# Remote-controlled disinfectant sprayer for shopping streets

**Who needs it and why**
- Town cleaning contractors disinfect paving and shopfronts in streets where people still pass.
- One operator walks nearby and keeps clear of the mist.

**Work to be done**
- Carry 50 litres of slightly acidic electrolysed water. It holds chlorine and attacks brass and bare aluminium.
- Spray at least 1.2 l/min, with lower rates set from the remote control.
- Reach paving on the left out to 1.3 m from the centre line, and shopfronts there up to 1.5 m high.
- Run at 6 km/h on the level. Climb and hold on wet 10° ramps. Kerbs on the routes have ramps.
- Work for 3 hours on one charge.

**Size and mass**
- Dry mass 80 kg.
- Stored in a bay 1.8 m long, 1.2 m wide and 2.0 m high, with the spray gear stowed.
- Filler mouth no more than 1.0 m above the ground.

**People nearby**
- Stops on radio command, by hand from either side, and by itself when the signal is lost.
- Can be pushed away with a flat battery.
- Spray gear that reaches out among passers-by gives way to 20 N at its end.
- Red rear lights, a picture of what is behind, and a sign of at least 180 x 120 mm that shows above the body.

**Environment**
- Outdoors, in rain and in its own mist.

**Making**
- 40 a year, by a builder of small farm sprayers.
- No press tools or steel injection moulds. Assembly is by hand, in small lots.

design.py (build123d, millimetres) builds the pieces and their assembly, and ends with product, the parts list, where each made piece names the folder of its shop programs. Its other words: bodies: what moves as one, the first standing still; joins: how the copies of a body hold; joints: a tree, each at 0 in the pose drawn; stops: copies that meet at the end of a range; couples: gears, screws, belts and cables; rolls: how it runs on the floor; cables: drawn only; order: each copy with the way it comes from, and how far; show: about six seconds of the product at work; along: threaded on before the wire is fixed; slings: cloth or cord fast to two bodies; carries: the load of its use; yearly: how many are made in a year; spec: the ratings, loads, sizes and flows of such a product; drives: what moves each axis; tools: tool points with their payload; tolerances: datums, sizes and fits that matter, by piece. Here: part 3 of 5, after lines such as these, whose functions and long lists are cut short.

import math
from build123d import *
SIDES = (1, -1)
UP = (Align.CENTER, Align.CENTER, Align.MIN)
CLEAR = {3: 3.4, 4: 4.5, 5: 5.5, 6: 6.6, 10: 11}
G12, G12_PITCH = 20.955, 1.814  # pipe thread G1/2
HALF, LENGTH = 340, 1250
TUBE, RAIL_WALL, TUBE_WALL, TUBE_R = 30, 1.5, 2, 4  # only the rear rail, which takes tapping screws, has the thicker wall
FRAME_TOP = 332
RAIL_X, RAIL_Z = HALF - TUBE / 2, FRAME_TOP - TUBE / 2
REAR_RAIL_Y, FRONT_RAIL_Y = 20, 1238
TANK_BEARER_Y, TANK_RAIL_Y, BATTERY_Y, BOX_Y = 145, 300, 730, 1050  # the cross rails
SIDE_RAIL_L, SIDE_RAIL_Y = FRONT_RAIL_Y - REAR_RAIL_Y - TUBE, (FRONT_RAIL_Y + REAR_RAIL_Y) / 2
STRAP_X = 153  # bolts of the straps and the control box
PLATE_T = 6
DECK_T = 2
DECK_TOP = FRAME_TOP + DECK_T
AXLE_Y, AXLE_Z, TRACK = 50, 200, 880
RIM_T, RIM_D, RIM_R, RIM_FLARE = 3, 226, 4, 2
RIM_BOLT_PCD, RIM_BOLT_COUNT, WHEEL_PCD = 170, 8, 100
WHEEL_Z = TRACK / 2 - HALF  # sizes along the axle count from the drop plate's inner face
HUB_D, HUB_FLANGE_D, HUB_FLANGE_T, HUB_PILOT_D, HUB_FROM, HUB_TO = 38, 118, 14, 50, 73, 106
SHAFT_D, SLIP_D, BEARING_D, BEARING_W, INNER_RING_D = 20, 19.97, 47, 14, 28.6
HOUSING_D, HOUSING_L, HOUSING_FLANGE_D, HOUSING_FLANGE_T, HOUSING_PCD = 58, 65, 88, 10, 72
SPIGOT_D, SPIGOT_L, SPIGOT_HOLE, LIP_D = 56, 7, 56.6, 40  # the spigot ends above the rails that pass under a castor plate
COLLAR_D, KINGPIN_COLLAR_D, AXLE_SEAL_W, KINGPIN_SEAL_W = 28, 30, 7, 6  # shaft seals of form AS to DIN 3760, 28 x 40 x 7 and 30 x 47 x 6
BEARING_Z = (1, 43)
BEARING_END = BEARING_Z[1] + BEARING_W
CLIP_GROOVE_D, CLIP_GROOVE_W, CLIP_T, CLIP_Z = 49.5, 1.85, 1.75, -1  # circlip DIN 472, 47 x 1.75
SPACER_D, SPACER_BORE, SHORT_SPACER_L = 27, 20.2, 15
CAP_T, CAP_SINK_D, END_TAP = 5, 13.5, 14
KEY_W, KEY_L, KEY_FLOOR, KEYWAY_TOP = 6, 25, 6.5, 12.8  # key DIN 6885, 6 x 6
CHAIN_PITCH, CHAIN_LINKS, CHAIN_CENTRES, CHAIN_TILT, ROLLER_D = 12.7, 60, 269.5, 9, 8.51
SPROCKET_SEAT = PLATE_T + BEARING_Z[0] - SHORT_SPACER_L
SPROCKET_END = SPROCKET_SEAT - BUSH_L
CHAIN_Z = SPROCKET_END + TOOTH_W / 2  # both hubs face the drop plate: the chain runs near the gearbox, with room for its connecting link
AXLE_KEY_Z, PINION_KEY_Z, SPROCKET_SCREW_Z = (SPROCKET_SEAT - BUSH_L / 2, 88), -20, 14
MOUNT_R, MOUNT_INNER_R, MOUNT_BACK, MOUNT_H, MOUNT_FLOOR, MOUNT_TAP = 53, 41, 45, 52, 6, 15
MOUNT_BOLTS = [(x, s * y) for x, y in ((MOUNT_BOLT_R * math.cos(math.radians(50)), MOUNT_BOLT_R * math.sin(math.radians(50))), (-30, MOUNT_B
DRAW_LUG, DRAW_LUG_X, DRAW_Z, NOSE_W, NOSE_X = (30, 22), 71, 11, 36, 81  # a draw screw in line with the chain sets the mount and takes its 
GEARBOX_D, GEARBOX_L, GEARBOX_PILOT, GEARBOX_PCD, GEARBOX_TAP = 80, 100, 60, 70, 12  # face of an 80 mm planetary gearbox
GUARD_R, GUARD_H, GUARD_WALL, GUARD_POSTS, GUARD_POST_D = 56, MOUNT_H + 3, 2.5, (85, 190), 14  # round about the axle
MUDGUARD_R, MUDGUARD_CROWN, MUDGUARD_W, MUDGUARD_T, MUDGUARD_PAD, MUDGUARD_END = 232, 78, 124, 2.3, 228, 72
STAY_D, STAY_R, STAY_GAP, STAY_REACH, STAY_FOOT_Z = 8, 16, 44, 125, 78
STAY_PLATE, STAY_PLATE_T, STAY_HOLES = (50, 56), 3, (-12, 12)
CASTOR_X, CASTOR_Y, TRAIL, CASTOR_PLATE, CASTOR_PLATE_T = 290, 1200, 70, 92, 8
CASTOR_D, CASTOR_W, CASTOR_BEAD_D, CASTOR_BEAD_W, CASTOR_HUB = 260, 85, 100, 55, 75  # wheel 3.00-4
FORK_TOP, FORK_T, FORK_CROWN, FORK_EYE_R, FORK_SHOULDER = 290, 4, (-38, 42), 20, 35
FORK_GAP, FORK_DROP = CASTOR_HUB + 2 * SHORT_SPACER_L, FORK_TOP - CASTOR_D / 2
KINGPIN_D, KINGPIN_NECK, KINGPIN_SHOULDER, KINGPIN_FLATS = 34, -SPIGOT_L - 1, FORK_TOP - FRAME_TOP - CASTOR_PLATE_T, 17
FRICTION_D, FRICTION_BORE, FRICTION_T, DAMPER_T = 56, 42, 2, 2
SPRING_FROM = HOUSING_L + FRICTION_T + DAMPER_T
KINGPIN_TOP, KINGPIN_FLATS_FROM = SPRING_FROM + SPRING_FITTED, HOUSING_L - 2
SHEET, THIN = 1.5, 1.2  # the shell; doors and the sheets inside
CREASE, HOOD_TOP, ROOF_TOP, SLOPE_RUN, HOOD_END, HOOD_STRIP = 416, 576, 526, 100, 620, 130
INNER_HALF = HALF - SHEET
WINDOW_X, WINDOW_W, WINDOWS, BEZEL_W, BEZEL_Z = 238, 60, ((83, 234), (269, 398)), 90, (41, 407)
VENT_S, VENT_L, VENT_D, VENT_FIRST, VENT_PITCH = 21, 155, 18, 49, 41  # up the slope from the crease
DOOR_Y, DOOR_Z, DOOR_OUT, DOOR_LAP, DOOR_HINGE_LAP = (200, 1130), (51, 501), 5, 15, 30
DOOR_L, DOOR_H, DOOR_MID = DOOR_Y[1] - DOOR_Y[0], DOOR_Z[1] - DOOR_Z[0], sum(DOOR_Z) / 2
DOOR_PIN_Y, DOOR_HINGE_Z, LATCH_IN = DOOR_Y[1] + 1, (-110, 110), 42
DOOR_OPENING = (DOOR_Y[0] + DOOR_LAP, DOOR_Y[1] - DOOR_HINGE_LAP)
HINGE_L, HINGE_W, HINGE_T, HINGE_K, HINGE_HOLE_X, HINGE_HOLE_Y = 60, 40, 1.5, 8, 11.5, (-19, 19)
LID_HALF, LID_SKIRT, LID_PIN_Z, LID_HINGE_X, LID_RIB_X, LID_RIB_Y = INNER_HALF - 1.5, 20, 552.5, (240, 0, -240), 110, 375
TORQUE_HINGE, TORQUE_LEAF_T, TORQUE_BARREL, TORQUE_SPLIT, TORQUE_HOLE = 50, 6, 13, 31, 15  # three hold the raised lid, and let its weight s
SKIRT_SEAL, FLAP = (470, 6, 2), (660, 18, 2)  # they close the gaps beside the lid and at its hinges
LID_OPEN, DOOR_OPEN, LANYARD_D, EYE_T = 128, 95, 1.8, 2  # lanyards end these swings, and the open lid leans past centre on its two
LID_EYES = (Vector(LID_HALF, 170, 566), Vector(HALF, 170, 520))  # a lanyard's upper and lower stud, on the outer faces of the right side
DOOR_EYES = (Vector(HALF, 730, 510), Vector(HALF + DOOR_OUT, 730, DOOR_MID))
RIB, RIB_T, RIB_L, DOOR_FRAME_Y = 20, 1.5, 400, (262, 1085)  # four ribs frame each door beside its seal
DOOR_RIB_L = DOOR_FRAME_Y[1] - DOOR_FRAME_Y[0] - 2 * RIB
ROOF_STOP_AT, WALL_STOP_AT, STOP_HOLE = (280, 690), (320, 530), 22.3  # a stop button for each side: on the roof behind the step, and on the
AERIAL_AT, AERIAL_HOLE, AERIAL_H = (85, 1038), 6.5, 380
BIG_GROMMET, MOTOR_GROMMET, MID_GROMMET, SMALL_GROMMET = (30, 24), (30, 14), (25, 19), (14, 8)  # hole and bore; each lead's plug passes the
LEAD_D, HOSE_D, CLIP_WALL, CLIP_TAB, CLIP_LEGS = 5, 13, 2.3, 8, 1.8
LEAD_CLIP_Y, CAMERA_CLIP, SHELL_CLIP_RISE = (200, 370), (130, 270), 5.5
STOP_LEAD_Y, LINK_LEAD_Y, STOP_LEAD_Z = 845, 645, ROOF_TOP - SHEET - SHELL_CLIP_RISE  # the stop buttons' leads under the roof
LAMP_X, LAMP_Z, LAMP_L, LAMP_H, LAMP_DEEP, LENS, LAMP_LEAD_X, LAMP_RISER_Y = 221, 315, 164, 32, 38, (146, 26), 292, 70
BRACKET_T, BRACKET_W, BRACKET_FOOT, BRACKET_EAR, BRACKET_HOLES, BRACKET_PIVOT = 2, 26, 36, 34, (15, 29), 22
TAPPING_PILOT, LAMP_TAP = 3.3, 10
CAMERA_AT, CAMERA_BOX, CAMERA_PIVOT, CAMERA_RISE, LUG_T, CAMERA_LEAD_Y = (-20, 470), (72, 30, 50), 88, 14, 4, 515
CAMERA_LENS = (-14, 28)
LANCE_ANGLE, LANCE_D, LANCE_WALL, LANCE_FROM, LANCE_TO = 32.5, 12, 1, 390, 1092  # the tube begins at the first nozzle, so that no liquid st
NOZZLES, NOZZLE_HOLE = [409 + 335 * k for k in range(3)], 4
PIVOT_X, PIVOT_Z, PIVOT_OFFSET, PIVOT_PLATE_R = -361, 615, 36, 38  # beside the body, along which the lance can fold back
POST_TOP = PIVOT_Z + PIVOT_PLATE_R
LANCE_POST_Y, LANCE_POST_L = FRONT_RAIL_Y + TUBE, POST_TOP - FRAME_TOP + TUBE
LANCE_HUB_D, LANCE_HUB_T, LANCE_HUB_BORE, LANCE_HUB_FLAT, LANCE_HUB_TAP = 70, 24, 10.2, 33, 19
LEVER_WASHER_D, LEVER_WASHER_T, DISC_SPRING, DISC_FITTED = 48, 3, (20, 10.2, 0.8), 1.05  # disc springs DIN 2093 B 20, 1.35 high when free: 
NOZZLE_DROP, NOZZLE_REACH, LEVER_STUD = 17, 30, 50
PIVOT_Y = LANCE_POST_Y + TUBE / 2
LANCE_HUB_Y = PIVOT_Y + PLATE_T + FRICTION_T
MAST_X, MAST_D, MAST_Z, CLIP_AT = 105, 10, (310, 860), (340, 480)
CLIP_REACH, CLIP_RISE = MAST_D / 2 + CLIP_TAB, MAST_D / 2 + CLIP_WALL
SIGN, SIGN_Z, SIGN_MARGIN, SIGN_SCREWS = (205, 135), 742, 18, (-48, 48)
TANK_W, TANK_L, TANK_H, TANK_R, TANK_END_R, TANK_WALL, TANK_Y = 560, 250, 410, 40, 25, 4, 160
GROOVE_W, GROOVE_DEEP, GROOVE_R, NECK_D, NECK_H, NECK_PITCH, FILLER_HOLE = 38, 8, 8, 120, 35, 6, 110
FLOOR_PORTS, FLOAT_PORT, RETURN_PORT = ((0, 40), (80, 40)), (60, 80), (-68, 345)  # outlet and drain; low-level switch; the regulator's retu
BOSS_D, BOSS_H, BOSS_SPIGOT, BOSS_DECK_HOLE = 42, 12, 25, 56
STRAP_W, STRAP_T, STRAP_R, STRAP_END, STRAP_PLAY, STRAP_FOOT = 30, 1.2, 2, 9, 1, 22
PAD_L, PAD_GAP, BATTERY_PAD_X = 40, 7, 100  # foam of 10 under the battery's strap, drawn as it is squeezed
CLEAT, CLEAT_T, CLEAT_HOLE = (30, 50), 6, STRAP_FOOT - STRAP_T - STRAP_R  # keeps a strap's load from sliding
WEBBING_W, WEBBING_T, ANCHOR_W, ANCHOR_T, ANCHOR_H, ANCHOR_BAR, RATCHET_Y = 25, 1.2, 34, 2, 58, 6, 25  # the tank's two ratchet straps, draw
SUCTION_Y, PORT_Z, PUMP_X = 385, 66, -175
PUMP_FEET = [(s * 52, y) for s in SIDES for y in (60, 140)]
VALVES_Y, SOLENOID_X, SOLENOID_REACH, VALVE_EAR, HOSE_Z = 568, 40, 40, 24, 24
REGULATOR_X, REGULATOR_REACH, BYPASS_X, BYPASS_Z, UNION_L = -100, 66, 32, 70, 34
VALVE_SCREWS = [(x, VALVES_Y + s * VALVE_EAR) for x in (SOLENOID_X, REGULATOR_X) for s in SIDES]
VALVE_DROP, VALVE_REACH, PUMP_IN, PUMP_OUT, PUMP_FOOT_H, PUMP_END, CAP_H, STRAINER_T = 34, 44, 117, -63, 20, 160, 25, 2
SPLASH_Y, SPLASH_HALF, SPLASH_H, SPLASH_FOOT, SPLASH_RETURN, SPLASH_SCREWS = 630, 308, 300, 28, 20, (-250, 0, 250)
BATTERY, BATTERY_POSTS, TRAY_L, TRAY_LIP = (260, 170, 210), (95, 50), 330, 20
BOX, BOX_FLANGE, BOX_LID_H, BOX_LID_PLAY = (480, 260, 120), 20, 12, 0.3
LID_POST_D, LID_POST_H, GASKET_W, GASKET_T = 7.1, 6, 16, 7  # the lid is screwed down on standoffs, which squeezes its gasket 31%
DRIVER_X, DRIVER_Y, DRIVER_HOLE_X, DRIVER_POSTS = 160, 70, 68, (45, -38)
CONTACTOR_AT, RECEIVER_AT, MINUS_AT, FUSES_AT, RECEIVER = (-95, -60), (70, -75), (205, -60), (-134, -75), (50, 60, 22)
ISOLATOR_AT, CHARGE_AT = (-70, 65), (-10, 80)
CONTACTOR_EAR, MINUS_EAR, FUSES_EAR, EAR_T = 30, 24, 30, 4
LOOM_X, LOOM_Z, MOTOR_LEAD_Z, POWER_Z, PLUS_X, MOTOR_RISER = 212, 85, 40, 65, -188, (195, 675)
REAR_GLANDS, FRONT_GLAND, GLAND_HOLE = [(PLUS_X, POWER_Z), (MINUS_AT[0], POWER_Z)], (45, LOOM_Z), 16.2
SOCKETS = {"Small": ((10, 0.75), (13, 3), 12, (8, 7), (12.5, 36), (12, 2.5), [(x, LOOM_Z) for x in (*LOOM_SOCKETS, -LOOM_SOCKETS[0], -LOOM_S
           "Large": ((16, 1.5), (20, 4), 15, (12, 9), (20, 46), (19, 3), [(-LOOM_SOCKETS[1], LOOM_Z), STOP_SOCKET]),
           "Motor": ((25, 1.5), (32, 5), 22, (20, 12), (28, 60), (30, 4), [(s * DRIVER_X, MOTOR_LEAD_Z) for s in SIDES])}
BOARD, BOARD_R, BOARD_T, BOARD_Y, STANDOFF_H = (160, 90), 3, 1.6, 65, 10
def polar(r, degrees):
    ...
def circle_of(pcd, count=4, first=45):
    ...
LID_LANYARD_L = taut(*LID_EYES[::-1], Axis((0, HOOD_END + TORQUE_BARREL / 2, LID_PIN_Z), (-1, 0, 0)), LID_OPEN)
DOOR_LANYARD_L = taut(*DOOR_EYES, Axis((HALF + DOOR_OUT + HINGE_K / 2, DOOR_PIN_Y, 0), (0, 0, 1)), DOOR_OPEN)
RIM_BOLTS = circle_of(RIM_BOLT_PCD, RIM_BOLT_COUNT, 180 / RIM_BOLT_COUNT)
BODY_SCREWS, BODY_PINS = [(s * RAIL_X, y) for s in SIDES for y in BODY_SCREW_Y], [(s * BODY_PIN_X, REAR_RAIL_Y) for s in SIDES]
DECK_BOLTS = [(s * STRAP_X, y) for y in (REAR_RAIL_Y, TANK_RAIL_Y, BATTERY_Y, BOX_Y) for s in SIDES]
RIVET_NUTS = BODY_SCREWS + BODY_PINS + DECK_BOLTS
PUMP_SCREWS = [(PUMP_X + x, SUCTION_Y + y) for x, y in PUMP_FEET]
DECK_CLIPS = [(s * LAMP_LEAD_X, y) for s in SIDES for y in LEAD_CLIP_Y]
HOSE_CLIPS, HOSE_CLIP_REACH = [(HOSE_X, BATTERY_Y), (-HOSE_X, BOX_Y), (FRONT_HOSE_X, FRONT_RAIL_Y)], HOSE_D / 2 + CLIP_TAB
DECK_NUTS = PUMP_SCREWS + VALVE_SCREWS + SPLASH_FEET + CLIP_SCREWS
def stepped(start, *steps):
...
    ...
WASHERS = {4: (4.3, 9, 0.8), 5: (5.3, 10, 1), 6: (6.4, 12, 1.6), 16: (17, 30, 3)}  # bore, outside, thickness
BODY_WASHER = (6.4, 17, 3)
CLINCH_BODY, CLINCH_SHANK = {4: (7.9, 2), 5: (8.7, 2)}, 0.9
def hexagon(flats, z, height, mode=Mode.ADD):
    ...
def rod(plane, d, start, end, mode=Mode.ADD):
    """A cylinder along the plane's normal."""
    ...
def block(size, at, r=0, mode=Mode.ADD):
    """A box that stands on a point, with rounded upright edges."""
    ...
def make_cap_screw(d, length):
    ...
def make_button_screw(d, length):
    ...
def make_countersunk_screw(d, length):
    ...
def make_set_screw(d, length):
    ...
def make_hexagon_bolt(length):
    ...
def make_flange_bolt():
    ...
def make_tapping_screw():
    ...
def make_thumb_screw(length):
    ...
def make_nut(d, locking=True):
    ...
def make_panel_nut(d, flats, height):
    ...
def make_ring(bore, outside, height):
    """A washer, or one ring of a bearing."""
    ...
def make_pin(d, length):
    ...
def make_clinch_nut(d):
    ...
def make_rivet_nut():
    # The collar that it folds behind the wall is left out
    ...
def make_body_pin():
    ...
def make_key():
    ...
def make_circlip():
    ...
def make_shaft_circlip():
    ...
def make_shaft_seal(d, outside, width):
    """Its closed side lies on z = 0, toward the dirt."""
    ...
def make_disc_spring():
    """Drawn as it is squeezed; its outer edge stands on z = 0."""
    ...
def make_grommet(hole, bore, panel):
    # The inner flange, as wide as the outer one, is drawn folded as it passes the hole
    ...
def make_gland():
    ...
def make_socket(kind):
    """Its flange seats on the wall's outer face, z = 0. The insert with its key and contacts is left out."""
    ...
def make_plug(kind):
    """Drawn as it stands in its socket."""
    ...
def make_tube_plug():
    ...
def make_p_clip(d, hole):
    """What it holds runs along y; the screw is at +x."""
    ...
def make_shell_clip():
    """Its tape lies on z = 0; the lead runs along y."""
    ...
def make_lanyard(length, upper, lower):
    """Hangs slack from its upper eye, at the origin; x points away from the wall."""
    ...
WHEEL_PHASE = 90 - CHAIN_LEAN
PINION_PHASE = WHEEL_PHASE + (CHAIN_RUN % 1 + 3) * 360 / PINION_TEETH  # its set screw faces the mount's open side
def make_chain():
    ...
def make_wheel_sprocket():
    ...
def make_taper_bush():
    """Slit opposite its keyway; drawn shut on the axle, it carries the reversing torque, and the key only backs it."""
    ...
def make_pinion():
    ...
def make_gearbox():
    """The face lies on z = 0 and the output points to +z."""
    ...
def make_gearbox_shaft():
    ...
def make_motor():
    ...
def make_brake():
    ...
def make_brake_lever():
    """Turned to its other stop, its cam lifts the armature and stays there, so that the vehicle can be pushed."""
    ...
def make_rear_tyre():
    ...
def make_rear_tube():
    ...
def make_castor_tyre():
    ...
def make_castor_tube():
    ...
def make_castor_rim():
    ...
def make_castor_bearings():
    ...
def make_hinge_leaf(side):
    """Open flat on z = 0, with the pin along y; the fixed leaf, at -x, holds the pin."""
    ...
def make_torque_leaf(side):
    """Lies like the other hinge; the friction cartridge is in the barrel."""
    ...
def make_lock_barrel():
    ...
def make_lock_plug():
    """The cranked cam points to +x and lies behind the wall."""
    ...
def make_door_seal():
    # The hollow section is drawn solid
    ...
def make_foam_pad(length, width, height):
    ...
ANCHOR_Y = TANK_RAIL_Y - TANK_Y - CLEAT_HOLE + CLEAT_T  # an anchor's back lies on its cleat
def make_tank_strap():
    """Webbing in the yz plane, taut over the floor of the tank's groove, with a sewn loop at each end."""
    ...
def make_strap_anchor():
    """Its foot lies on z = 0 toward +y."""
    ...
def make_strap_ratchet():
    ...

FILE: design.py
def make_lever():
    with BuildPart() as lever:
        for x, z, wide, high in ((0, 21.7, 6.8, 5.5), (23, 26.7, 6, 4.6), (51, 37.8, 7, 4.8), (78, 42.6, 7.5, 4.4)):
            with BuildSketch(Plane((x, 0, z), x_dir=(0, 1, 0), z_dir=(1, 0, 0))):
                Ellipse(wide, high)
        loft()
        with Locations((0, 0, 8)):
            Cone(11, 9.7, 23, align=UP)
        rod(Plane.XY, 13.6, 8, 17, Mode.SUBTRACT)
    return lever.part


def make_lamp_housing():
    """Shines along +z; a tapped hole in each end is its pivot."""
    with BuildPart() as housing:
        Box(LAMP_L, LAMP_H, LAMP_DEEP)
        chamfer(housing.edges().filter_by(Axis.X), 2)
        block((*LENS, 6), (0, 0, LAMP_DEEP / 2 - 6), 3, Mode.SUBTRACT)
        with Locations(*[(0, s * LAMP_H / 2, z) for s in SIDES for z in (-12, -6, 0, 6)]):
            Box(LENS[0], 4, 3, mode=Mode.SUBTRACT)
        for s in SIDES:
            rod(Plane.YZ, 5, s * (LAMP_L / 2 - LAMP_TAP), s * LAMP_L / 2, Mode.SUBTRACT)
    return housing.part


def make_lamp_lens():
    with BuildPart() as lens:
        block((*LENS, 8), (0, 0, LAMP_DEEP / 2 - 6), 3)
        fillet(lens.edges().group_by(Axis.Z)[-1], 1.5)
    return lens.part


def make_camera():
    """Stands by its lug on the origin and looks to the rear."""
    width, depth, height = CAMERA_BOX
    face = Plane.XZ.offset(depth / 2)
    with BuildPart() as camera:
        block(CAMERA_BOX, (0, 0, CAMERA_RISE))
        fillet(camera.edges(), 4)
        with BuildSketch(Plane.YZ):  # its two horns end the tilt
            Polygon((6, CAMERA_RISE), (-6, CAMERA_RISE), (-11.5, 0), (-11.5, -2.64), (0, -7), (11.5, -2.64), (11.5, 0), align=None)
        extrude(amount=LUG_T, dir=(-1, 0, 0))
        rod(Plane.YZ, 5.3, -LUG_T, 0, Mode.SUBTRACT)
        with BuildSketch(face):
            with Locations((CAMERA_LENS[0], CAMERA_RISE + CAMERA_LENS[1])):
                RectangleRounded(32, 32, 6)
        extrude(amount=7)
        rod(face.shift_origin((CAMERA_LENS[0], -depth / 2, CAMERA_RISE + CAMERA_LENS[1])), 24, 4, 7, Mode.SUBTRACT)
        with BuildSketch(face):
            with Locations((18, CAMERA_RISE + CAMERA_LENS[1])):  # status screen
                RectangleRounded(22, 24, 2)
        extrude(amount=-0.8, mode=Mode.SUBTRACT)
        rod(Plane((width / 4, 0, CAMERA_RISE + height)), 12, 0, 2.5)
    return camera.part


def make_camera_lens():
    with BuildPart() as lens:
        rod(Plane.XZ.shift_origin((CAMERA_LENS[0], 0, CAMERA_RISE + CAMERA_LENS[1])), 24, CAMERA_BOX[1] / 2 + 4, CAMERA_BOX[1] / 2 + 6.5)
    return lens.part


def make_aerial():
    with BuildPart() as aerial:
        revolve(stepped(-10, (6, 0), (14, 8), (7, 26), (3, AERIAL_H - 6), (5, AERIAL_H)), Axis.Z)
        chamfer(rims(aerial, (14, 8)), 3)
    return aerial.part


def make_aerial_plug():
    """Screws on the end of the aerial's foot."""
    with BuildPart() as plug:
        hexagon(8, -13, 8)
        rod(Plane.XY, 6, -26, -13)
        rod(Plane.XY, 6, -10, -5, Mode.SUBTRACT)
    return plug.part


def make_stop_body():
    with BuildPart() as body:
        revolve(stepped(-13, (22, 0), (29.5, 11), (18, 20)), Axis.Z)
    return body.part


def make_stop_head():
    with BuildPart() as head:
        revolve(stepped(20, (40, 39)), Axis.Z)
        fillet(rims(head, (40, 39)), 9.5)
    return head.part


def make_stop_contacts():
    with BuildPart() as contacts:
        block((29.5, 29.5, 6), (0, 0, -19), 2)
        for s in SIDES:
            block((9.7, 38, 28), (5 * s, 0, -47))
    return contacts.part


# Bought wet parts

def union(plane, d, start, end):
    """A hose union with its nut; the hose ends on its face."""
    rod(plane, d, start, end)
    rod(plane, d + 7, end - math.copysign(14, end - start), end)


def make_nozzle(feed=False):
    """Clamps round the lance, which runs along x, and sprays to -z."""
    branch = Plane.YZ.shift_origin((0, 0, -NOZZLE_DROP))
    with BuildPart() as nozzle:
        revolve(stepped(-44, (9, -40), (23, -29), (17, 0)), Axis.Z)
        rod(Plane.YZ, 21, -10, 10)
        block((14, 32, 8), (0, 0, -4), 5)
        block((5, 33, 9), (0, 0, -39), 2)
        rod(Plane.XZ.shift_origin((0, 0, -NOZZLE_DROP)), 15, 0, 21)  # anti-drip valve
        if feed:
            union(branch, 10, 0, -NOZZLE_REACH)
            rod(branch, 6, 0, -NOZZLE_REACH, Mode.SUBTRACT)
        rod(Plane.YZ, LANCE_D, -10, 10, Mode.SUBTRACT)
        revolve(stepped(-44, (1, -40), (NOZZLE_HOLE, 0)), Axis.Z, mode=Mode.SUBTRACT)
    return nozzle.part


def make_filler_neck():
    with BuildPart() as neck:
        revolve(stepped(-TANK_WALL, (FILLER_HOLE - 0.4, 0), (NECK_D + 20, 5), (NECK_D, NECK_H)), Axis.Z)
        Hole(NECK_D / 2 - 8)
    return neck.part


def make_tank_cap():
    with BuildPart() as cap:
        revolve(stepped(-CAP_H, (NECK_D + 10, 4)), Axis.Z)
        fillet(rims(cap, (NECK_D + 10, 4)), 3)
        with Locations((0, 0, -CAP_H)):
            with PolarLocations(NECK_D / 2 + 5, 12):
                Cylinder(3.5, CAP_H, align=UP)
        drilled(NECK_D, CAP_H)
        Hole(1)  # vent
    return cap.part


def make_fill_strainer():
    with BuildPart() as basket:
        revolve(stepped(-80, (NECK_D - 17, 0), (NECK_D - 1, STRAINER_T)), Axis.Z)
        rod(Plane.XY, NECK_D - 20, -78.5, STRAINER_T, Mode.SUBTRACT)
        pierced(Plane.XY.offset(-80), 2, (14, circle_of(68, 10) + circle_of(28)))
    return basket.part


def make_valve_body():
    """An angle valve that screws into a boss below z = 0; the hose leaves along +x."""
    branch = Plane.YZ.shift_origin((0, 0, VALVE_DROP))
    with BuildPart() as body:
        revolve(stepped(-BOSS_H, (G12, 0), (22, 16), (30, VALVE_DROP + 13)), Axis.Z)
        hexagon(27, 0, 9)
        union(branch, 18, 0, VALVE_REACH)
        revolve(stepped(-BOSS_H, (12, VALVE_DROP - 12), (20.06, VALVE_DROP + 13)), Axis.Z, mode=Mode.SUBTRACT)
        rod(branch, 12, 0, VALVE_REACH, Mode.SUBTRACT)
    return body.part


def make_valve_plug():
    with BuildPart() as plug:
        revolve(stepped(VALVE_DROP - 11.97, (20, VALVE_DROP + 15)), Axis.Z)
        block((52, 9, 9), (0, 0, VALVE_DROP + 15), 4)
        rod(Plane.XY, 12, 0, VALVE_DROP + 7, Mode.SUBTRACT)
        rod(Plane.YZ.shift_origin((0, 0, VALVE_DROP)), 11, 0, VALVE_REACH, Mode.SUBTRACT)
    return plug.part


def make_float_switch():
    with BuildPart() as switch:
        revolve(stepped(-80, (17, -38), (10, -BOSS_H - TANK_WALL), (G12, 0), (10, 18)), Axis.Z)
        hexagon(27, 0, 8)
    return switch.part


PUMP_AXIS, PUMP_PORTS = Plane((0, 0, PORT_Z), x_dir=(1, 0, 0), z_dir=(0, 1, 0)), Plane.YZ.shift_origin((0, 0, PORT_Z))


def make_pump_motor():
    """Motor, cast end housing and bracket; the origin lies on the deck, under the head's ports."""
    with BuildPart() as motor:
        rod(PUMP_AXIS, 82, 22, 34)
        rod(PUMP_AXIS, 70, 34, 52)
        rod(PUMP_AXIS, 64, 52, PUMP_END - 6)
        rod(PUMP_AXIS, 28, 52, PUMP_END)
        block((128, 104, 3), (0, 100, 12), 10)
        block((40, 84, 24), (0, 100, 12))
        pierced(Plane.XY, PUMP_FOOT_H, (12, PUMP_FEET))
    return motor.part


def make_pump_head():
    with BuildPart() as head:
        with BuildSketch(PUMP_AXIS.offset(-16)):
            Circle(33)
            with Locations(*circle_of(44, 3, 30)):  # three diaphragm chambers
                Circle(19)
        extrude(amount=38)
        with BuildSketch(PUMP_AXIS.offset(-44)):  # pressure switch
            RectangleRounded(32, 38, 5)
        extrude(amount=28)
        union(PUMP_PORTS, 14, 0, PUMP_OUT)
        rod(PUMP_PORTS, 22, 0, 52)
        rod(PUMP_PORTS, 8, PUMP_OUT, 52, Mode.SUBTRACT)
    return head.part


def make_pump_strainer():
    with BuildPart() as strainer:
        rod(PUMP_PORTS, 42, 52, 92)
        union(PUMP_PORTS, 18, 92, PUMP_IN)
        rod(PUMP_PORTS, 36, 55, 89, Mode.SUBTRACT)
        rod(PUMP_PORTS, 12, 52, PUMP_IN, Mode.SUBTRACT)
    return strainer.part


def make_pump_foot():
    with BuildPart() as foot:
        revolve(stepped(0, (20, 12), (12, 15), (18, PUMP_FOOT_H)), Axis.Z)
        Hole(CLEAR[4] / 2)
    return foot.part


VALVE_PORTS = Plane.YZ.shift_origin((0, 0, HOSE_Z))


def valve_block(length, reach):
    """A body on two ears, with a hose union at each end of x."""
    block((24, 2 * VALVE_EAR + 14, EAR_T), (0, 0, 0), 5)
    block((length, 32, 40), (0, 0, 0), 4)
    for s in SIDES:
        union(VALVE_PORTS, 14, 0, s * reach)
    pierced(Plane.XY, EAR_T, (CLEAR[4], [(0, s * VALVE_EAR) for s in SIDES]))


def make_solenoid_valve():
    with BuildPart() as valve:
        valve_block(32, SOLENOID_REACH)
        block((34, 30, 34), (0, 0, 42), 6)  # coil
        Cylinder(6, 80, align=UP)
        rod(VALVE_PORTS, 6, -SOLENOID_REACH, SOLENOID_REACH, Mode.SUBTRACT)
    return valve.part


def make_regulator():
    """Holds the line at 0.3 MPa, and lets what the nozzles don't take go back to the tank by its upright union."""
    gauge, bypass = Plane((-36, 0, 0)), Plane((BYPASS_X, 0, 0))
    with BuildPart() as regulator:
        valve_block(88, REGULATOR_REACH)
        revolve(stepped(40, (30, 72), (14, 80), (34, 100)), Axis.Z)  # bonnet and knob
        rod(gauge, 12, 40, 52)
        rod(gauge, 40, 52, 74)
        union(bypass, 14, 40, BYPASS_Z)
        rod(VALVE_PORTS, 8, -REGULATOR_REACH, REGULATOR_REACH, Mode.SUBTRACT)
        rod(bypass, 8, HOSE_Z, BYPASS_Z, Mode.SUBTRACT)
    return regulator.part


def make_return_union():
    with BuildPart() as fitting:
        rod(Plane.XY, G12, -BOSS_H, 0)
        hexagon(27, 0, 8)
        union(Plane.XY, 14, 0, UNION_L)
        Hole(4)
    return fitting.part


# Bought electrics

def make_battery():
    with BuildPart() as battery:
        Box(*BATTERY, align=UP)
        fillet(battery.edges(), 5)
        for s in SIDES:
            rod(Plane((s * BATTERY_POSTS[0], BATTERY_POSTS[1], BATTERY[2])), 20, 0, 6)
        rod(Plane((*BATTERY_POSTS, BATTERY[2])), 13, 6, 20)
        rod(Plane((-BATTERY_POSTS[0], BATTERY_POSTS[1], BATTERY[2])), 8, 6, 18)
    return battery.part


def make_fuse():
    with BuildPart() as fuse:
        block((24, 24, 28), (0, 0, 0), 3)
        rod(Plane.XY, 8, 0, 16, Mode.SUBTRACT)
    return fuse.part


def make_terminal_boot():
    """Stretched 3% over the collar of the battery's post; the lead leaves along +x."""
    spout = Plane.YZ.shift_origin((0, 0, 15))
    with BuildPart() as boot:
        Cylinder(12, 24, align=UP)
        rod(spout, 13, 0, 26)
        rod(Plane.XY, 19.4, 0, 22, Mode.SUBTRACT)
        rod(spout, 9, 0, 26, Mode.SUBTRACT)
    return boot.part


def eared(size, holes):
    """The base plate of a unit that stands on two studs."""
    block((*size, EAR_T), (0, 0, 0), 4)
    pierced(Plane.XY, EAR_T, (CLEAR[4], holes))


def make_driver():
    with BuildPart() as driver:
        eared((150, 100), [(s * DRIVER_HOLE_X, 0) for s in SIDES])
        block((120, 100, 44), (0, 0, EAR_T))
        for k in range(-5, 6):  # fins
            block((6, 72, 14), (10 * k, 14, 34), mode=Mode.SUBTRACT)
        for s in SIDES:
            rod(Plane((s * DRIVER_POSTS[0], DRIVER_POSTS[1], 0)), 10, 48, POWER_Z - 4)
    return driver.part


def make_contactor():
    with BuildPart() as contactor:
        eared((36, 2 * CONTACTOR_EAR + 14), [(0, s * CONTACTOR_EAR) for s in SIDES])
        Cylinder(22, 52, align=UP)
        for s in SIDES:
            rod(Plane((12 * s, 0, 0)), 10, 52, POWER_Z + 4)
    return contactor.part


def make_fuse_block():
    with BuildPart() as fuses:
        eared((26, 2 * FUSES_EAR + 14), [(0, s * FUSES_EAR) for s in SIDES])
        block((26, 44, 30), (0, 0, 0), 3)
    return fuses.part


def make_receiver():
    with BuildPart() as receiver:
        block(RECEIVER, (0, 0, 0), 3)
    return receiver.part


def make_minus_post():
    with BuildPart() as post:
        eared((26, 2 * MINUS_EAR + 14), [(0, s * MINUS_EAR) for s in SIDES])
        revolve(stepped(0, (24, 28), (13, POWER_Z + 6)), Axis.Z)
    return post.part


def make_isolator():
    """Its neck goes through the wall from inside; z = 0 is the wall's inner face."""
    with BuildPart() as isolator:
        revolve(stepped(-36, (42, 0), (22, 14), (8, 24)), Axis.Z)
        for s in SIDES:
            rod(Plane((10 * s, 0, 0)), 10, -56, -36)
    return isolator.part


def make_isolator_key():
    with BuildPart() as key:
        revolve(stepped(14, (16, 22)), Axis.Z)
        block((44, 12, 14), (0, 0, 20), 3)
        rod(Plane.XY, 8, 14, 24, Mode.SUBTRACT)
    return key.part


def make_charge_socket():
    with BuildPart() as socket:
        revolve(stepped(-13.5, (13, -8.5), (20, -2.5), (24, 0), (20, 13)), Axis.Z)
        rod(Plane.XY, 17, 3, 13, Mode.SUBTRACT)
        for x, y in circle_of(11, 3, 90):
            rod(Plane((x, y, 0)), 2.5, 3, 10)
    return socket.part


# Where things stand

def at(origin, z, x=None):
    return Location(Plane(origin, x_dir=x, z_dir=z))


def on(places, *within):
    """Each of the inner places, in each of the outer ones."""
    return [place * (p if isinstance(p, Location) else Pos(*p)) for place in places for p in within]


def lifted(points, z, turn=Location()):
    return [Pos(x, y, z) * turn for x, y in points]


FLIP, DECK = Rot(180, 0, 0), Pos(0, 0, DECK_TOP)
X, Y, Z = Vector(1, 0, 0), Vector(0, 1, 0), Vector(0, 0, 1)

DROP_PLATES = [at((s * (HALF + PLATE_T / 2) - PLATE_T / 2, AXLE_Y, AXLE_Z), X, Y) for s in SIDES]
DRIVES = [at((s * HALF, AXLE_Y, AXLE_Z), X * s, (0, *polar(1, CHAIN_TILT))) for s in SIDES]  # x runs along the chain, z outward
AXLES = on(DRIVES, Rot(0, 0, WHEEL_PHASE))
WHEELS = on(AXLES, (0, 0, WHEEL_Z))
GEARMOTORS = on(DRIVES, (CHAIN_CENTRES, 0, -MOUNT_H))
DRAW_LUGS = on(DRIVES, at((CHAIN_CENTRES + DRAW_LUG_X, 0, 0), X, -Y))
PINIONS = on(DRIVES, Pos(CHAIN_CENTRES, 0) * Rot(0, 0, PINION_PHASE))
SPROCKET, KEY_SEAT = Pos(0, 0, CHAIN_Z), at((KEY_FLOOR, 0, 0), X, Z)
CASTORS = [Pos(s * CASTOR_X, CASTOR_Y, FRAME_TOP + CASTOR_PLATE_T) for s in SIDES]
UNITS = on(DRIVES, (0, 0, PLATE_T)) + CASTORS  # the four bearing units
CASTOR_WHEELS = [at((s * CASTOR_X, CASTOR_Y + TRAIL, CASTOR_D / 2), X * s, Y) for s in SIDES]
END_CAPS = on(AXLES, Pos(0, 0, SPROCKET_END) * FLIP) + on(CASTORS, (0, 0, KINGPIN_TOP))
SHORT_SPACERS = on(AXLES, (0, 0, SPROCKET_SEAT)) + on(CASTOR_WHEELS, (0, 0, CASTOR_HUB / 2), (0, 0, -FORK_GAP / 2)) + on(PINIONS, (0, 0, SPROCKET_END - SHORT_SPACER_L))
BIG_WASHERS = on(AXLES, (0, 0, HUB_TO)) + on(CASTORS, Pos(0, 0, KINGPIN_SHOULDER - PLATE_T) * FLIP)
STAYS = [Pos(s * (HALF + PLATE_T), AXLE_Y, AXLE_Z) * Rot(0, 0, 90 - 90 * s) for s in SIDES]
STAY_FEET, STAY_PADS = on(STAYS, at((0, 0, STAY_FOOT_Z), X, Z)), on(STAYS, (WHEEL_Z - PLATE_T, 0, MUDGUARD_PAD))
STAY_BOLTS = [(h, 0) for h in STAY_HOLES]
LANCE_POST_X = PIVOT_X + PIVOT_OFFSET

TANK = DECK * Pos(0, TANK_Y)
BOSSES = on([TANK], *lifted(FLOOR_PORTS, 0, FLIP), *[at((x, TANK_L / 2, z), Y, X) for x, z in (FLOAT_PORT, RETURN_PORT)])
VALVES = [boss * Pos(0, 0, BOSS_H) * Rot(0, 0, turn) for boss, turn in zip(BOSSES, (-90, 90))]  # outlet, drain
PUMP, TRAY, CONTROLS = DECK * Pos(PUMP_X, SUCTION_Y), DECK * Pos(0, BATTERY_Y), DECK * Pos(0, BOX_Y)
BOX_FLOOR, BOX_LID = CONTROLS * Pos(0, 0, THIN), CONTROLS * Pos(0, 0, BOX[2] + LID_POST_H) * FLIP  # the standoffs are flush with the flange's underside
BATTERY_BASE, TANK_STRAPS = TRAY * Pos(0, 0, THIN), on([TANK], *[(s * STRAP_X, 0) for s in SIDES])
CLEATS = ([at((x, y + s * CLEAT_HOLE, DECK_TOP), -X * s, -Y * s) for (x, y), s in zip(DECK_BOLTS, (1, 1, -1, -1))]
          + [at((s * (STRAP_X - CLEAT_HOLE), BATTERY_Y, DECK_TOP + THIN + STRAP_T), -Y * s, X * s) for s in SIDES])
ANCHORS = on(TANK_STRAPS, *[Rot(0, 0, turn) * Pos(0, ANCHOR_Y, CLEAT_T) for turn in (0, 180)])
STRAP_PADS = on([BATTERY_BASE], *[at((s * BATTERY_PAD_X, 0, BATTERY[2] + PAD_GAP), -Z, Y) for s in SIDES])
STRAP_BOLTS = on([DECK], *lifted(DECK_BOLTS[:4], CLEAT_T + ANCHOR_T), *lifted(DECK_BOLTS[4:6], THIN + STRAP_T + CLEAT_T))
BODY_WASHERS = on([DECK], *lifted(BODY_SCREWS, SHEET), *lifted(DECK_BOLTS[6:], THIN))  # on the sills, and on the control box's floor
LINE_CLIPS = [DECK * at((x, y, 0), Z, X * math.copysign(1, x)) for x, y in DECK_CLIPS] + [DECK * at((CAMERA_CLIP[0], SPLASH_Y, CAMERA_CLIP[1]), -Y, -Z)]
CAMERA_CLIP_SEAT = LINE_CLIPS[-1] * Pos(LEAD_D / 2 + CLIP_TAB, 0)
RAIL_CLIPS = [at((x, y, FRAME_TOP - TUBE), -Z, -X * math.copysign(1, x)) for x, y in HOSE_CLIPS]

GLANDS = on([CONTROLS], *[at((x, s * BOX[1] / 2, z), Y * s, X) for s, wall in ((-1, REAR_GLANDS), (1, [FRONT_GLAND])) for x, z in wall])
SOCKET_SEATS = {kind: on([CONTROLS], *[at((x, -BOX[1] / 2, z), -Y, X) for x, z in sizes[-1]]) for kind, sizes in SOCKETS.items()}
INSIDE_BOX = Pos(0, 0, -THIN) * FLIP
ISOLATOR = CONTROLS * at((THIN - BOX[0] / 2, *ISOLATOR_AT), -X, Y)
CHARGE = CONTROLS * at((BOX[0] / 2 - THIN, *CHARGE_AT), X, Y)

DOORS = [DECK * at((s * (HALF + DOOR_OUT), sum(DOOR_Y) / 2, DOOR_MID), X * s, Y) for s in SIDES]
LOCKS = on(DOORS, Pos(LATCH_IN - DOOR_L / 2, 0) * Rot(0, 0, 180))
LID = DECK * Pos(0, 0, HOOD_TOP)
DOOR_INSIDES = on(DOORS, ((sum(DOOR_OPENING) - sum(DOOR_Y)) / 2, 0, -THIN))  # at the middle of the opening
DOOR_FRAMES = on(DOORS, ((sum(DOOR_FRAME_Y) - sum(DOOR_Y)) / 2, 0, -THIN))
PANEL_RIBS = (on([LID], *[at((s * LID_RIB_X, LID_RIB_Y, -SHEET), Y * s, X * s) for s in SIDES])
              + on(DOOR_FRAMES, *[at((-s * (DOOR_RIB_L / 2 + RIB), 0, 0), Y * s, X * s) for s in SIDES]))
LANYARD_STUDS = [DECK * at((s * eye.X, eye.Y, eye.Z), -X * s, Z) for eye in LID_EYES + DOOR_EYES for s in SIDES]  # in the lid, the wall, the wall and the door
UPPER_EYE = at((0, 0, SHEET + EYE_T / 2), X, Z)
HINGES = [DECK * at((s * (HALF + DOOR_OUT), DOOR_PIN_Y, DOOR_MID + z), X * s, -Y) for s in SIDES for z in DOOR_HINGE_Z]
LID_HINGES = [DECK * at((x, HOOD_END, LID_PIN_Z), Y, Z) for x in LID_HINGE_X]
LID_HINGE_SEATS = [seat for side in SIDES for seat in on(LID_HINGES, *[(side * TORQUE_HOLE, s * TORQUE_HOLE) for s in SIDES])]  # in the lid, then in the roof
FIXED_HOLES, MOVING_HOLES = ([(s * HINGE_HOLE_X, y) for y in HINGE_HOLE_Y] for s in (-1, 1))
CAMERA_FOOT = LID * Pos(*CAMERA_AT)
CAMERA = CAMERA_FOOT * Pos(0, 0, CAMERA_PIVOT)
STOP_BUTTONS, AERIAL = on([DECK], (*ROOF_STOP_AT, ROOF_TOP), at((-HALF, *WALL_STOP_AT), -X, Z)), DECK * Pos(*AERIAL_AT, ROOF_TOP)
SHELL_CLIPS = on([DECK], *[at((x, y, ROOF_TOP - SHEET), -Z, Y) for x, y in ((200, STOP_LEAD_Y), (150, LINK_LEAD_Y), (-50, LINK_LEAD_Y), (-250, LINK_LEAD_Y))],
                 at((-INNER_HALF, 460, STOP_LEAD_Z), X, Z))
CLIPS = [DECK * at((MAST_X, LENGTH, z), Y, -X) for z in CLIP_AT]
SIGN_PLACE = DECK * at((MAST_X, LENGTH + CLIP_RISE + MAST_D / 2 + SHEET, SIGN_Z), -Y, X)
REAR_FACE = REAR_RAIL_Y - TUBE / 2
LAMPS = [at((s * LAMP_X, REAR_FACE - BRACKET_PIVOT, LAMP_Z), -Y, X) for s in SIDES]
BRACKETS = [at((s * LAMP_X + t * LAMP_L / 2, REAR_FACE, LAMP_Z), -Y, X * t) for s in SIDES for t in SIDES]
LAMP_LEAD_HOLES = ([DECK * Pos(s * LAMP_LEAD_X, LAMP_RISER_Y) for s in SIDES]
                   + [at((s * LAMP_LEAD_X, REAR_RAIL_Y + t * TUBE / 2, LAMP_Z), Y * t) for t in SIDES for s in SIDES])

LANCE_WAY = Vector(-polar(1, LANCE_ANGLE)[0], 0, polar(1, LANCE_ANGLE)[1])
PIVOT = at((PIVOT_X, PIVOT_Y + PLATE_T, PIVOT_Z), Y, X)
LANCE_HUB = at((PIVOT_X, LANCE_HUB_Y, PIVOT_Z), Y, LANCE_WAY)
LANCE = LANCE_HUB * Pos(0, 0, LANCE_HUB_T / 2) * Rot(-90, 0, 0)
ALONG_LANCE = LANCE * at((0, 0, 0), X, Y)
BREAKAWAY = ALONG_LANCE * Pos(0, 0, LANCE_HUB_FLAT)
LEVER_WASHER = PIVOT * Pos(0, 0, FRICTION_T + LANCE_HUB_T)
DISC_SPRINGS = LEVER_WASHER * Pos(0, 0, LEVER_WASHER_T + DISC_FITTED)  # where their outer edges meet
LEVER = DISC_SPRINGS * Pos(0, 0, DISC_FITTED) * Rot(0, 0, 60)

SMALL_CLINCH_NUTS = (on([DECK], *lifted(DECK_NUTS, -DECK_T, FLIP)) + on(HINGES, *lifted(FIXED_HOLES, -DOOR_OUT - SHEET, FLIP)) + on(HINGES, *lifted(MOVING_HOLES, -THIN, FLIP))
                     + on(CLIPS, Pos(CLIP_REACH, 0, -SHEET) * FLIP) + [CAMERA_CLIP_SEAT * Pos(0, 0, -THIN) * FLIP])


if __name__ == "__main__":
    side_rail, cross_rail, drop_plate, castor_plate, tube_plug = make_side_rail(), make_cross_rail(), make_drop_plate(), make_castor_plate(), make_tube_plug()
    housing, long_spacer, short_spacer, end_cap, circlip = make_bearing_housing(), make_long_spacer(), make_short_spacer(), make_end_cap(), make_circlip()
    outer_ring, inner_ring, outer_spacer = make_ring(INNER_RING_D + 0.1, BEARING_D, BEARING_W), make_ring(SHAFT_D, INNER_RING_D, BEARING_W), make_outer_spacer()
    axle, hub, rim, rear_tyre, rear_tube, key = make_stub_axle(), make_wheel_hub(), make_rim_half(), make_rear_tyre(), make_rear_tube(), make_key()
    mount, gearbox, shaft, motor, brake, guard = make_motor_mount(), make_gearbox(), make_gearbox_shaft(), make_motor(), make_brake(), make_chain_guard()
    sprocket, bush, pinion, chain, brake_lever = make_wheel_sprocket(), make_taper_bush(), make_pinion(), make_chain(), make_brake_lever()
    axle_seal, kingpin_seal, shaft_circlip = make_shaft_seal(COLLAR_D, LIP_D, AXLE_SEAL_W), make_shaft_seal(KINGPIN_COLLAR_D, BEARING_D, KINGPIN_SEAL_W), make_shaft_circlip()
    friction_disc, damper_washer, damper_spring, disc_spring = make_friction_disc(), make_damper_washer(), make_damper_spring(), make_disc_spring()
    mudguard, stay, stay_plate = make_mudguard(), make_mudguard_stay(), make_stay_plate()
    kingpin, crown, leg, castor_pin = make_kingpin(), make_fork_crown(), make_fork_leg(), make_castor_pin()
    castor_rim, castor_bearings, castor_tyre, castor_tube = make_castor_rim(), make_castor_bearings(), make_castor_tyre(), make_castor_tube()
    door, packer, rib, window_plate, vent_plate, seal = make_door(), make_hinge_packer(), make_panel_rib(), make_window_plate(), make_vent_plate(), make_door_seal()
    door_rib, draw_lug, cleat, strap_pad = make_door_rib(), make_draw_lug(), make_strap_cleat(), make_foam_pad(STRAP_W, PAD_L, PAD_GAP + 0.2)
    lid_lanyard, door_lanyard, short_stud, shoe = make_lanyard(LID_LANYARD_L, *LID_EYES), make_lanyard(DOOR_LANYARD_L, *DOOR_EYES), make_pin(4, 10), make_camera_shoe()
    lead_clip, hose_clip, shell_clip, skirt_seal = make_p_clip(LEAD_D, CLEAR[4]), make_p_clip(HOSE_D, CLEAR[4]), make_shell_clip(), make_foam_pad(*SKIRT_SEAL)
    fixed_torque_leaf, moving_torque_leaf, anchor, ratchet = make_torque_leaf(-1), make_torque_leaf(1), make_strap_anchor(), make_strap_ratchet()
    stop_body, stop_head, stop_nut, stop_contacts = make_stop_body(), make_stop_head(), make_ring(22, 29, 6), make_stop_contacts()
    socket, cable_plug = {kind: make_socket(kind) for kind in SOCKETS}, {kind: make_plug(kind) for kind in SOCKETS}
    socket_nut = {kind: make_panel_nut(sizes[0][0], *sizes[5]) for kind, sizes in SOCKETS.items()}
    fixed_leaf, moving_leaf, barrel, lock_plug, lock_nut = make_hinge_leaf(-1), make_hinge_leaf(1), make_lock_barrel(), make_lock_plug(), make_panel_nut(19, 22, 3)
    bracket, lamp, lens, p_clip, nozzle = make_lamp_bracket(), make_lamp_housing(), make_lamp_lens(), make_p_clip(MAST_D, 5.3), make_nozzle()
    boss, tank_strap, valve_body, valve_plug, pump_foot, driver = make_tank_boss(), make_tank_strap(), make_valve_body(), make_valve_plug(), make_pump_foot(), make_driver()
    gland, gland_nut = make_gland(), make_panel_nut(16, 19, 2.8)
    big_grommet, motor_grommet, small_grommet = make_grommet(*BIG_GROMMET, DECK_T), make_grommet(*MOTOR_GROMMET, DECK_T), make_grommet(*SMALL_GROMMET, DECK_T)
    wall_grommet, vent_filter = make_grommet(*BIG_GROMMET, THIN), make_foam_pad(BEZEL_W, 3 * VENT_PITCH, 5)
    cap = {size: make_cap_screw(*size) for size in ((4, 60), (5, 10), (6, 16), (6, 20), (6, 35))}
    button = {size: make_button_screw(*size) for size in ((3, 6), (3, 16), (4, 6), (4, 8), (4, 10), (4, 25), (5, 10), (5, 16), (6, 16), (6, 25), (10, 20))}
    nut, washer = {d: make_nut(d) for d in (3, 4, 5, 6, 16)}, {d: make_ring(*size) for d, size in WASHERS.items()}
    clinch, stud, standoff = {d: make_clinch_nut(d) for d in CLINCH_BODY}, make_pin(4, 12), make_ring(3, 4.2, STANDOFF_H)
    rivet_nut, body_pin, body_washer, lid_post = make_rivet_nut(), make_body_pin(), make_ring(*BODY_WASHER), make_ring(4, LID_POST_D, LID_POST_H)
    countersunk, rim_bolt, flange_bolt, tapping = {size: make_countersunk_screw(*size) for size in ((5, 10), (6, 16))}, make_hexagon_bolt(16), make_flange_bolt(), make_tapping_screw()
    pinion_screw, thumb_screw = make_set_screw(6, 8), make_thumb_screw(10)

    assembly = Compound(children=[
        *[Pos(s * RAIL_X, SIDE_RAIL_Y, RAIL_Z) * side_rail for s in SIDES],  # Side rail
        *[Pos(0, y, RAIL_Z) * cross_rail for y in (TANK_BEARER_Y, TANK_RAIL_Y, BATTERY_Y, BOX_Y)],  # Cross rail
        Pos(0, REAR_RAIL_Y, RAIL_Z) * make_rear_rail(),  # Rear rail-1
        Pos(0, FRONT_RAIL_Y, RAIL_Z) * make_front_rail(),  # Front rail-1
        Pos(LANCE_POST_X, LANCE_POST_Y, POST_TOP - LANCE_POST_L / 2) * make_lance_post(),  # Lance post-1
        *[p * drop_plate for p in DROP_PLATES],  # Drop plate
        *[p * draw_lug for p in DRAW_LUGS],  # Draw lug
        *[p * castor_plate for p in on(CASTORS, (0, 0, -CASTOR_PLATE_T))],  # Castor plate
        at(PIVOT.position, -Y, X) * make_pivot_plate(),  # Pivot plate-1
        PIVOT * Pos(0, 0, -PLATE_T) * FLIP * Rot(0, 0, 30) * make_nut(10, locking=False),  # Pivot nut-1
        *[p * tube_plug for p in [at((s * HALF, FRONT_RAIL_Y, RAIL_Z), X * s, Y) for s in SIDES] + on([Pos(LANCE_POST_X, LANCE_POST_Y, POST_TOP)], (0, 0, 0), Pos(0, 0, -LANCE_POST_L) * FLIP)],  # Tube plug
        *[p * rivet_nut for p in lifted(RIVET_NUTS, FRAME_TOP)],  # Rivet nut
        Pos(0, 0, FRAME_TOP) * make_deck(),  # Deck-1
        *[p * body_pin for p in lifted(BODY_PINS, DECK_TOP)],  # Body pin
        *[p * button[6, 25] for p in STRAP_BOLTS],  # Strap bolt
        *[p * body_washer for p in BODY_WASHERS],  # Body washer
        *[p * button[6, 25] for p in on(BODY_WASHERS[-2:], (0, 0, BODY_WASHER[2]))],  # Deck bolt
        *[p * clinch[4] for p in SMALL_CLINCH_NUTS],  # Clinch nut M4

        *[p * housing for p in UNITS],  # Bearing housing
        *[p * outer_ring for p in on(UNITS, *[(0, 0, z) for z in BEARING_Z])],  # Bearing outer ring
        *[p * inner_ring for p in on(UNITS, *[(0, 0, z) for z in BEARING_Z])],  # Bearing inner ring
        *[p * long_spacer for p in on(UNITS, (0, 0, BEARING_Z[0] + BEARING_W))],  # Long spacer
        *[p * outer_spacer for p in on(UNITS, (0, 0, BEARING_Z[0] + BEARING_W + 0.05))],  # Outer spacer
        *[p * circlip for p in on(UNITS, (0, 0, CLIP_Z))],  # Circlip
        *[p * axle_seal for p in on(UNITS[:2], Pos(0, 0, HOUSING_L) * FLIP)],  # Axle seal
        *[p * kingpin_seal for p in on(CASTORS, (0, 0, -SPIGOT_L))],  # Kingpin seal
        *[p * cap[6, 16] for p in on(UNITS, *lifted(circle_of(HOUSING_PCD), HOUSING_FLANGE_T))],  # Housing screw
        *[p * short_spacer for p in SHORT_SPACERS],  # Short spacer
        *[p * end_cap for p in END_CAPS],  # End cap
        *[p * countersunk[6, 16] for p in on(END_CAPS, (0, 0, CAP_T))],  # End screw
        *[p * washer[16] for p in BIG_WASHERS],  # Axle washer
        *[p * nut[16] for p in on(BIG_WASHERS, (0, 0, WASHERS[16][2]))],  # Axle nut

        *[p * axle for p in AXLES],  # Stub axle
        *[p * key for p in on(AXLES, *[Pos(0, 0, z) * KEY_SEAT for z in AXLE_KEY_Z]) + on(PINIONS, Pos(0, 0, PINION_KEY_Z) * KEY_SEAT)],  # Key
        *[p * sprocket for p in on(AXLES, SPROCKET)],  # Wheel sprocket
        *[p * bush for p in on(AXLES, SPROCKET)],  # Taper bush
        *[p * pinion for p in on(PINIONS, SPROCKET)],  # Pinion
        *[p * pinion_screw for p in on(PINIONS, SPROCKET * at((KEY_FLOOR + KEY_W + 8, 0, SPROCKET_SCREW_Z), X))],  # Sprocket screw
        *[p * chain for p in on(DRIVES, (0, 0, CHAIN_Z))],  # Chain
        *[p * mount for p in GEARMOTORS],  # Motor mount
        *[p * gearbox for p in GEARMOTORS],  # Gearbox
        *[p * motor for p in GEARMOTORS],  # Motor
        *[p * brake for p in GEARMOTORS],  # Brake
        *[p * brake_lever for p in GEARMOTORS],  # Brake lever
        *[p * shaft for p in PINIONS],  # Gearbox shaft
        *[p * button[6, 16] for p in on(GEARMOTORS, *lifted(circle_of(GEARBOX_PCD), MOUNT_FLOOR))],  # Gearbox screw
        *[p * washer[6] for p in on(GEARMOTORS, *lifted(MOUNT_BOLTS, MOUNT_H + PLATE_T))],  # Mount washer
        *[p * cap[6, 20] for p in on(GEARMOTORS, *lifted(MOUNT_BOLTS, MOUNT_H + PLATE_T + WASHERS[6][2]))],  # Mount screw
        *[p * cap[6, 35] for p in on(DRAW_LUGS, (0, DRAW_Z, PLATE_T))],  # Draw screw
        *[p * guard for p in on(DRIVES, Pos(0, 0, -GUARD_H) * Rot(0, 0, 180))],  # Chain guard
        *[p * cap[4, 60] for p in on(DRIVES, *[Pos(x, 0, -GUARD_H) * FLIP for x in GUARD_POSTS])],  # Guard screw
        *[p * hub for p in AXLES],  # Wheel hub
        *[p * rim for p in on(WHEELS, Location(), FLIP)],  # Rim half
        *[p * rear_tyre for p in WHEELS],  # Rear tyre
        *[p * rear_tube for p in WHEELS],  # Rear tube
        *[p * rim_bolt for p in on(WHEELS, *lifted(RIM_BOLTS, RIM_T))],  # Rim bolt
        *[p * nut[6] for p in on(WHEELS, *lifted(RIM_BOLTS, -RIM_T, FLIP))],  # Rim nut
        *[p * flange_bolt for p in on(WHEELS, *lifted(circle_of(WHEEL_PCD, first=0), RIM_T))],  # Wheel bolt
        *[Pos(s * TRACK / 2, AXLE_Y, AXLE_Z) * mudguard for s in SIDES],  # Mudguard
        *[p * stay for p in STAYS],  # Mudguard stay
        *[p * stay_plate for p in STAY_FEET + STAY_PADS],  # Stay plate
        *[p * button[5, 16] for p in on(STAY_FEET, *lifted(STAY_BOLTS, -PLATE_T, FLIP))],  # Stay screw
        *[p * nut[5] for p in on(STAY_FEET, *lifted(STAY_BOLTS, STAY_PLATE_T))],  # Stay nut
        *[p * button[5, 16] for p in on(STAY_PADS, *lifted(STAY_BOLTS, STAY_PLATE_T))],  # Mudguard screw
        *[p * washer[5] for p in on(STAY_PADS, *lifted(STAY_BOLTS, -MUDGUARD_T, FLIP))],  # Mudguard washer
        *[p * nut[5] for p in on(STAY_PADS, *lifted(STAY_BOLTS, -MUDGUARD_T - WASHERS[5][2], FLIP))],  # Mudguard nut

        *[p * kingpin for p in CASTORS],  # Kingpin
        *[p * shaft_circlip for p in on(CASTORS, (0, 0, BEARING_END))],  # Shaft circlip
        *[p * friction_disc for p in [PIVOT] + on(CASTORS, (0, 0, HOUSING_L))],  # Friction disc
        *[p * damper_washer for p in on(CASTORS, (0, 0, HOUSING_L + FRICTION_T))],  # Damper washer
        *[p * damper_spring for p in on(CASTORS, (0, 0, SPRING_FROM))],  # Damper spring
        *[p * crown for p in on(CASTORS, (0, 0, KINGPIN_SHOULDER))],  # Fork crown
        *[p * leg for p in on(CASTORS, *[at((s * (FORK_GAP + FORK_T) / 2 - FORK_T / 2, 0, KINGPIN_SHOULDER), X, Y) for s in SIDES])],  # Fork leg
        *[p * castor_pin for p in CASTOR_WHEELS],  # Castor pin
        *[p * button[10, 20] for p in on(CASTOR_WHEELS, *[at((0, 0, s * (FORK_GAP / 2 + FORK_T)), Z * s) for s in SIDES])],  # Castor screw
        *[p * castor_bearings for p in CASTOR_WHEELS],  # Castor bearings
        *[p * castor_rim for p in CASTOR_WHEELS],  # Castor rim
        *[p * castor_tyre for p in CASTOR_WHEELS],  # Castor tyre
        *[p * castor_tube for p in CASTOR_WHEELS],  # Castor tube

        TANK * make_tank(),  # Tank-1
        *[p * boss for p in BOSSES],  # Tank boss
        TANK * Pos(0, 0, TANK_H) * make_filler_neck(),  # Filler neck-1
        TANK * Pos(0, 0, TANK_H + NECK_H) * make_fill_strainer(),  # Fill strainer-1
        TANK * Pos(0, 0, TANK_H + NECK_H + STRAINER_T) * make_tank_cap(),  # Tank cap-1
        *[p * tank_strap for p in TANK_STRAPS],  # Tank strap
        *[p * anchor for p in ANCHORS],  # Strap anchor
        *[p * ratchet for p in on(TANK_STRAPS, (0, RATCHET_Y, TANK_H - GROOVE_DEEP + WEBBING_T))],  # Strap ratchet
        *[p * strap_pad for p in STRAP_PADS],  # Strap pad
        *[p * cleat for p in CLEATS],  # Strap cleat
        *[p * valve_body for p in VALVES],  # Valve body
        *[p * Rot(0, 0, turn) * valve_plug for p, turn in zip(VALVES, (0, 90))],  # Valve plug
        BOSSES[2] * Pos(0, 0, BOSS_H) * make_float_switch(),  # Float switch-1
        BOSSES[3] * Pos(0, 0, BOSS_H) * make_return_union(),  # Return union-1
        PUMP * make_pump_motor(),  # Pump motor-1
        PUMP * make_pump_head(),  # Pump head-1
        PUMP * make_pump_strainer(),  # Pump strainer-1
        *[p * pump_foot for p in on([PUMP], *PUMP_FEET)],  # Pump foot
        *[p * washer[4] for p in on([DECK], *lifted(PUMP_SCREWS, PUMP_FOOT_H)) + on(CLIPS, (CLIP_REACH, 0, CLIP_LEGS))],  # Washer M4
        *[p * button[4, 25] for p in on([DECK], *lifted(PUMP_SCREWS, PUMP_FOOT_H + WASHERS[4][2]))],  # Pump screw
        DECK * Pos(SOLENOID_X, VALVES_Y) * make_solenoid_valve(),  # Solenoid valve-1
        DECK * Pos(REGULATOR_X, VALVES_Y) * make_regulator(),  # Regulator-1
        *[p * button[4, 10] for p in on([DECK], *lifted(VALVE_SCREWS, EAR_T))],  # Valve screw
        DECK * Pos(0, SPLASH_Y) * make_splash_wall(),  # Splash wall-1
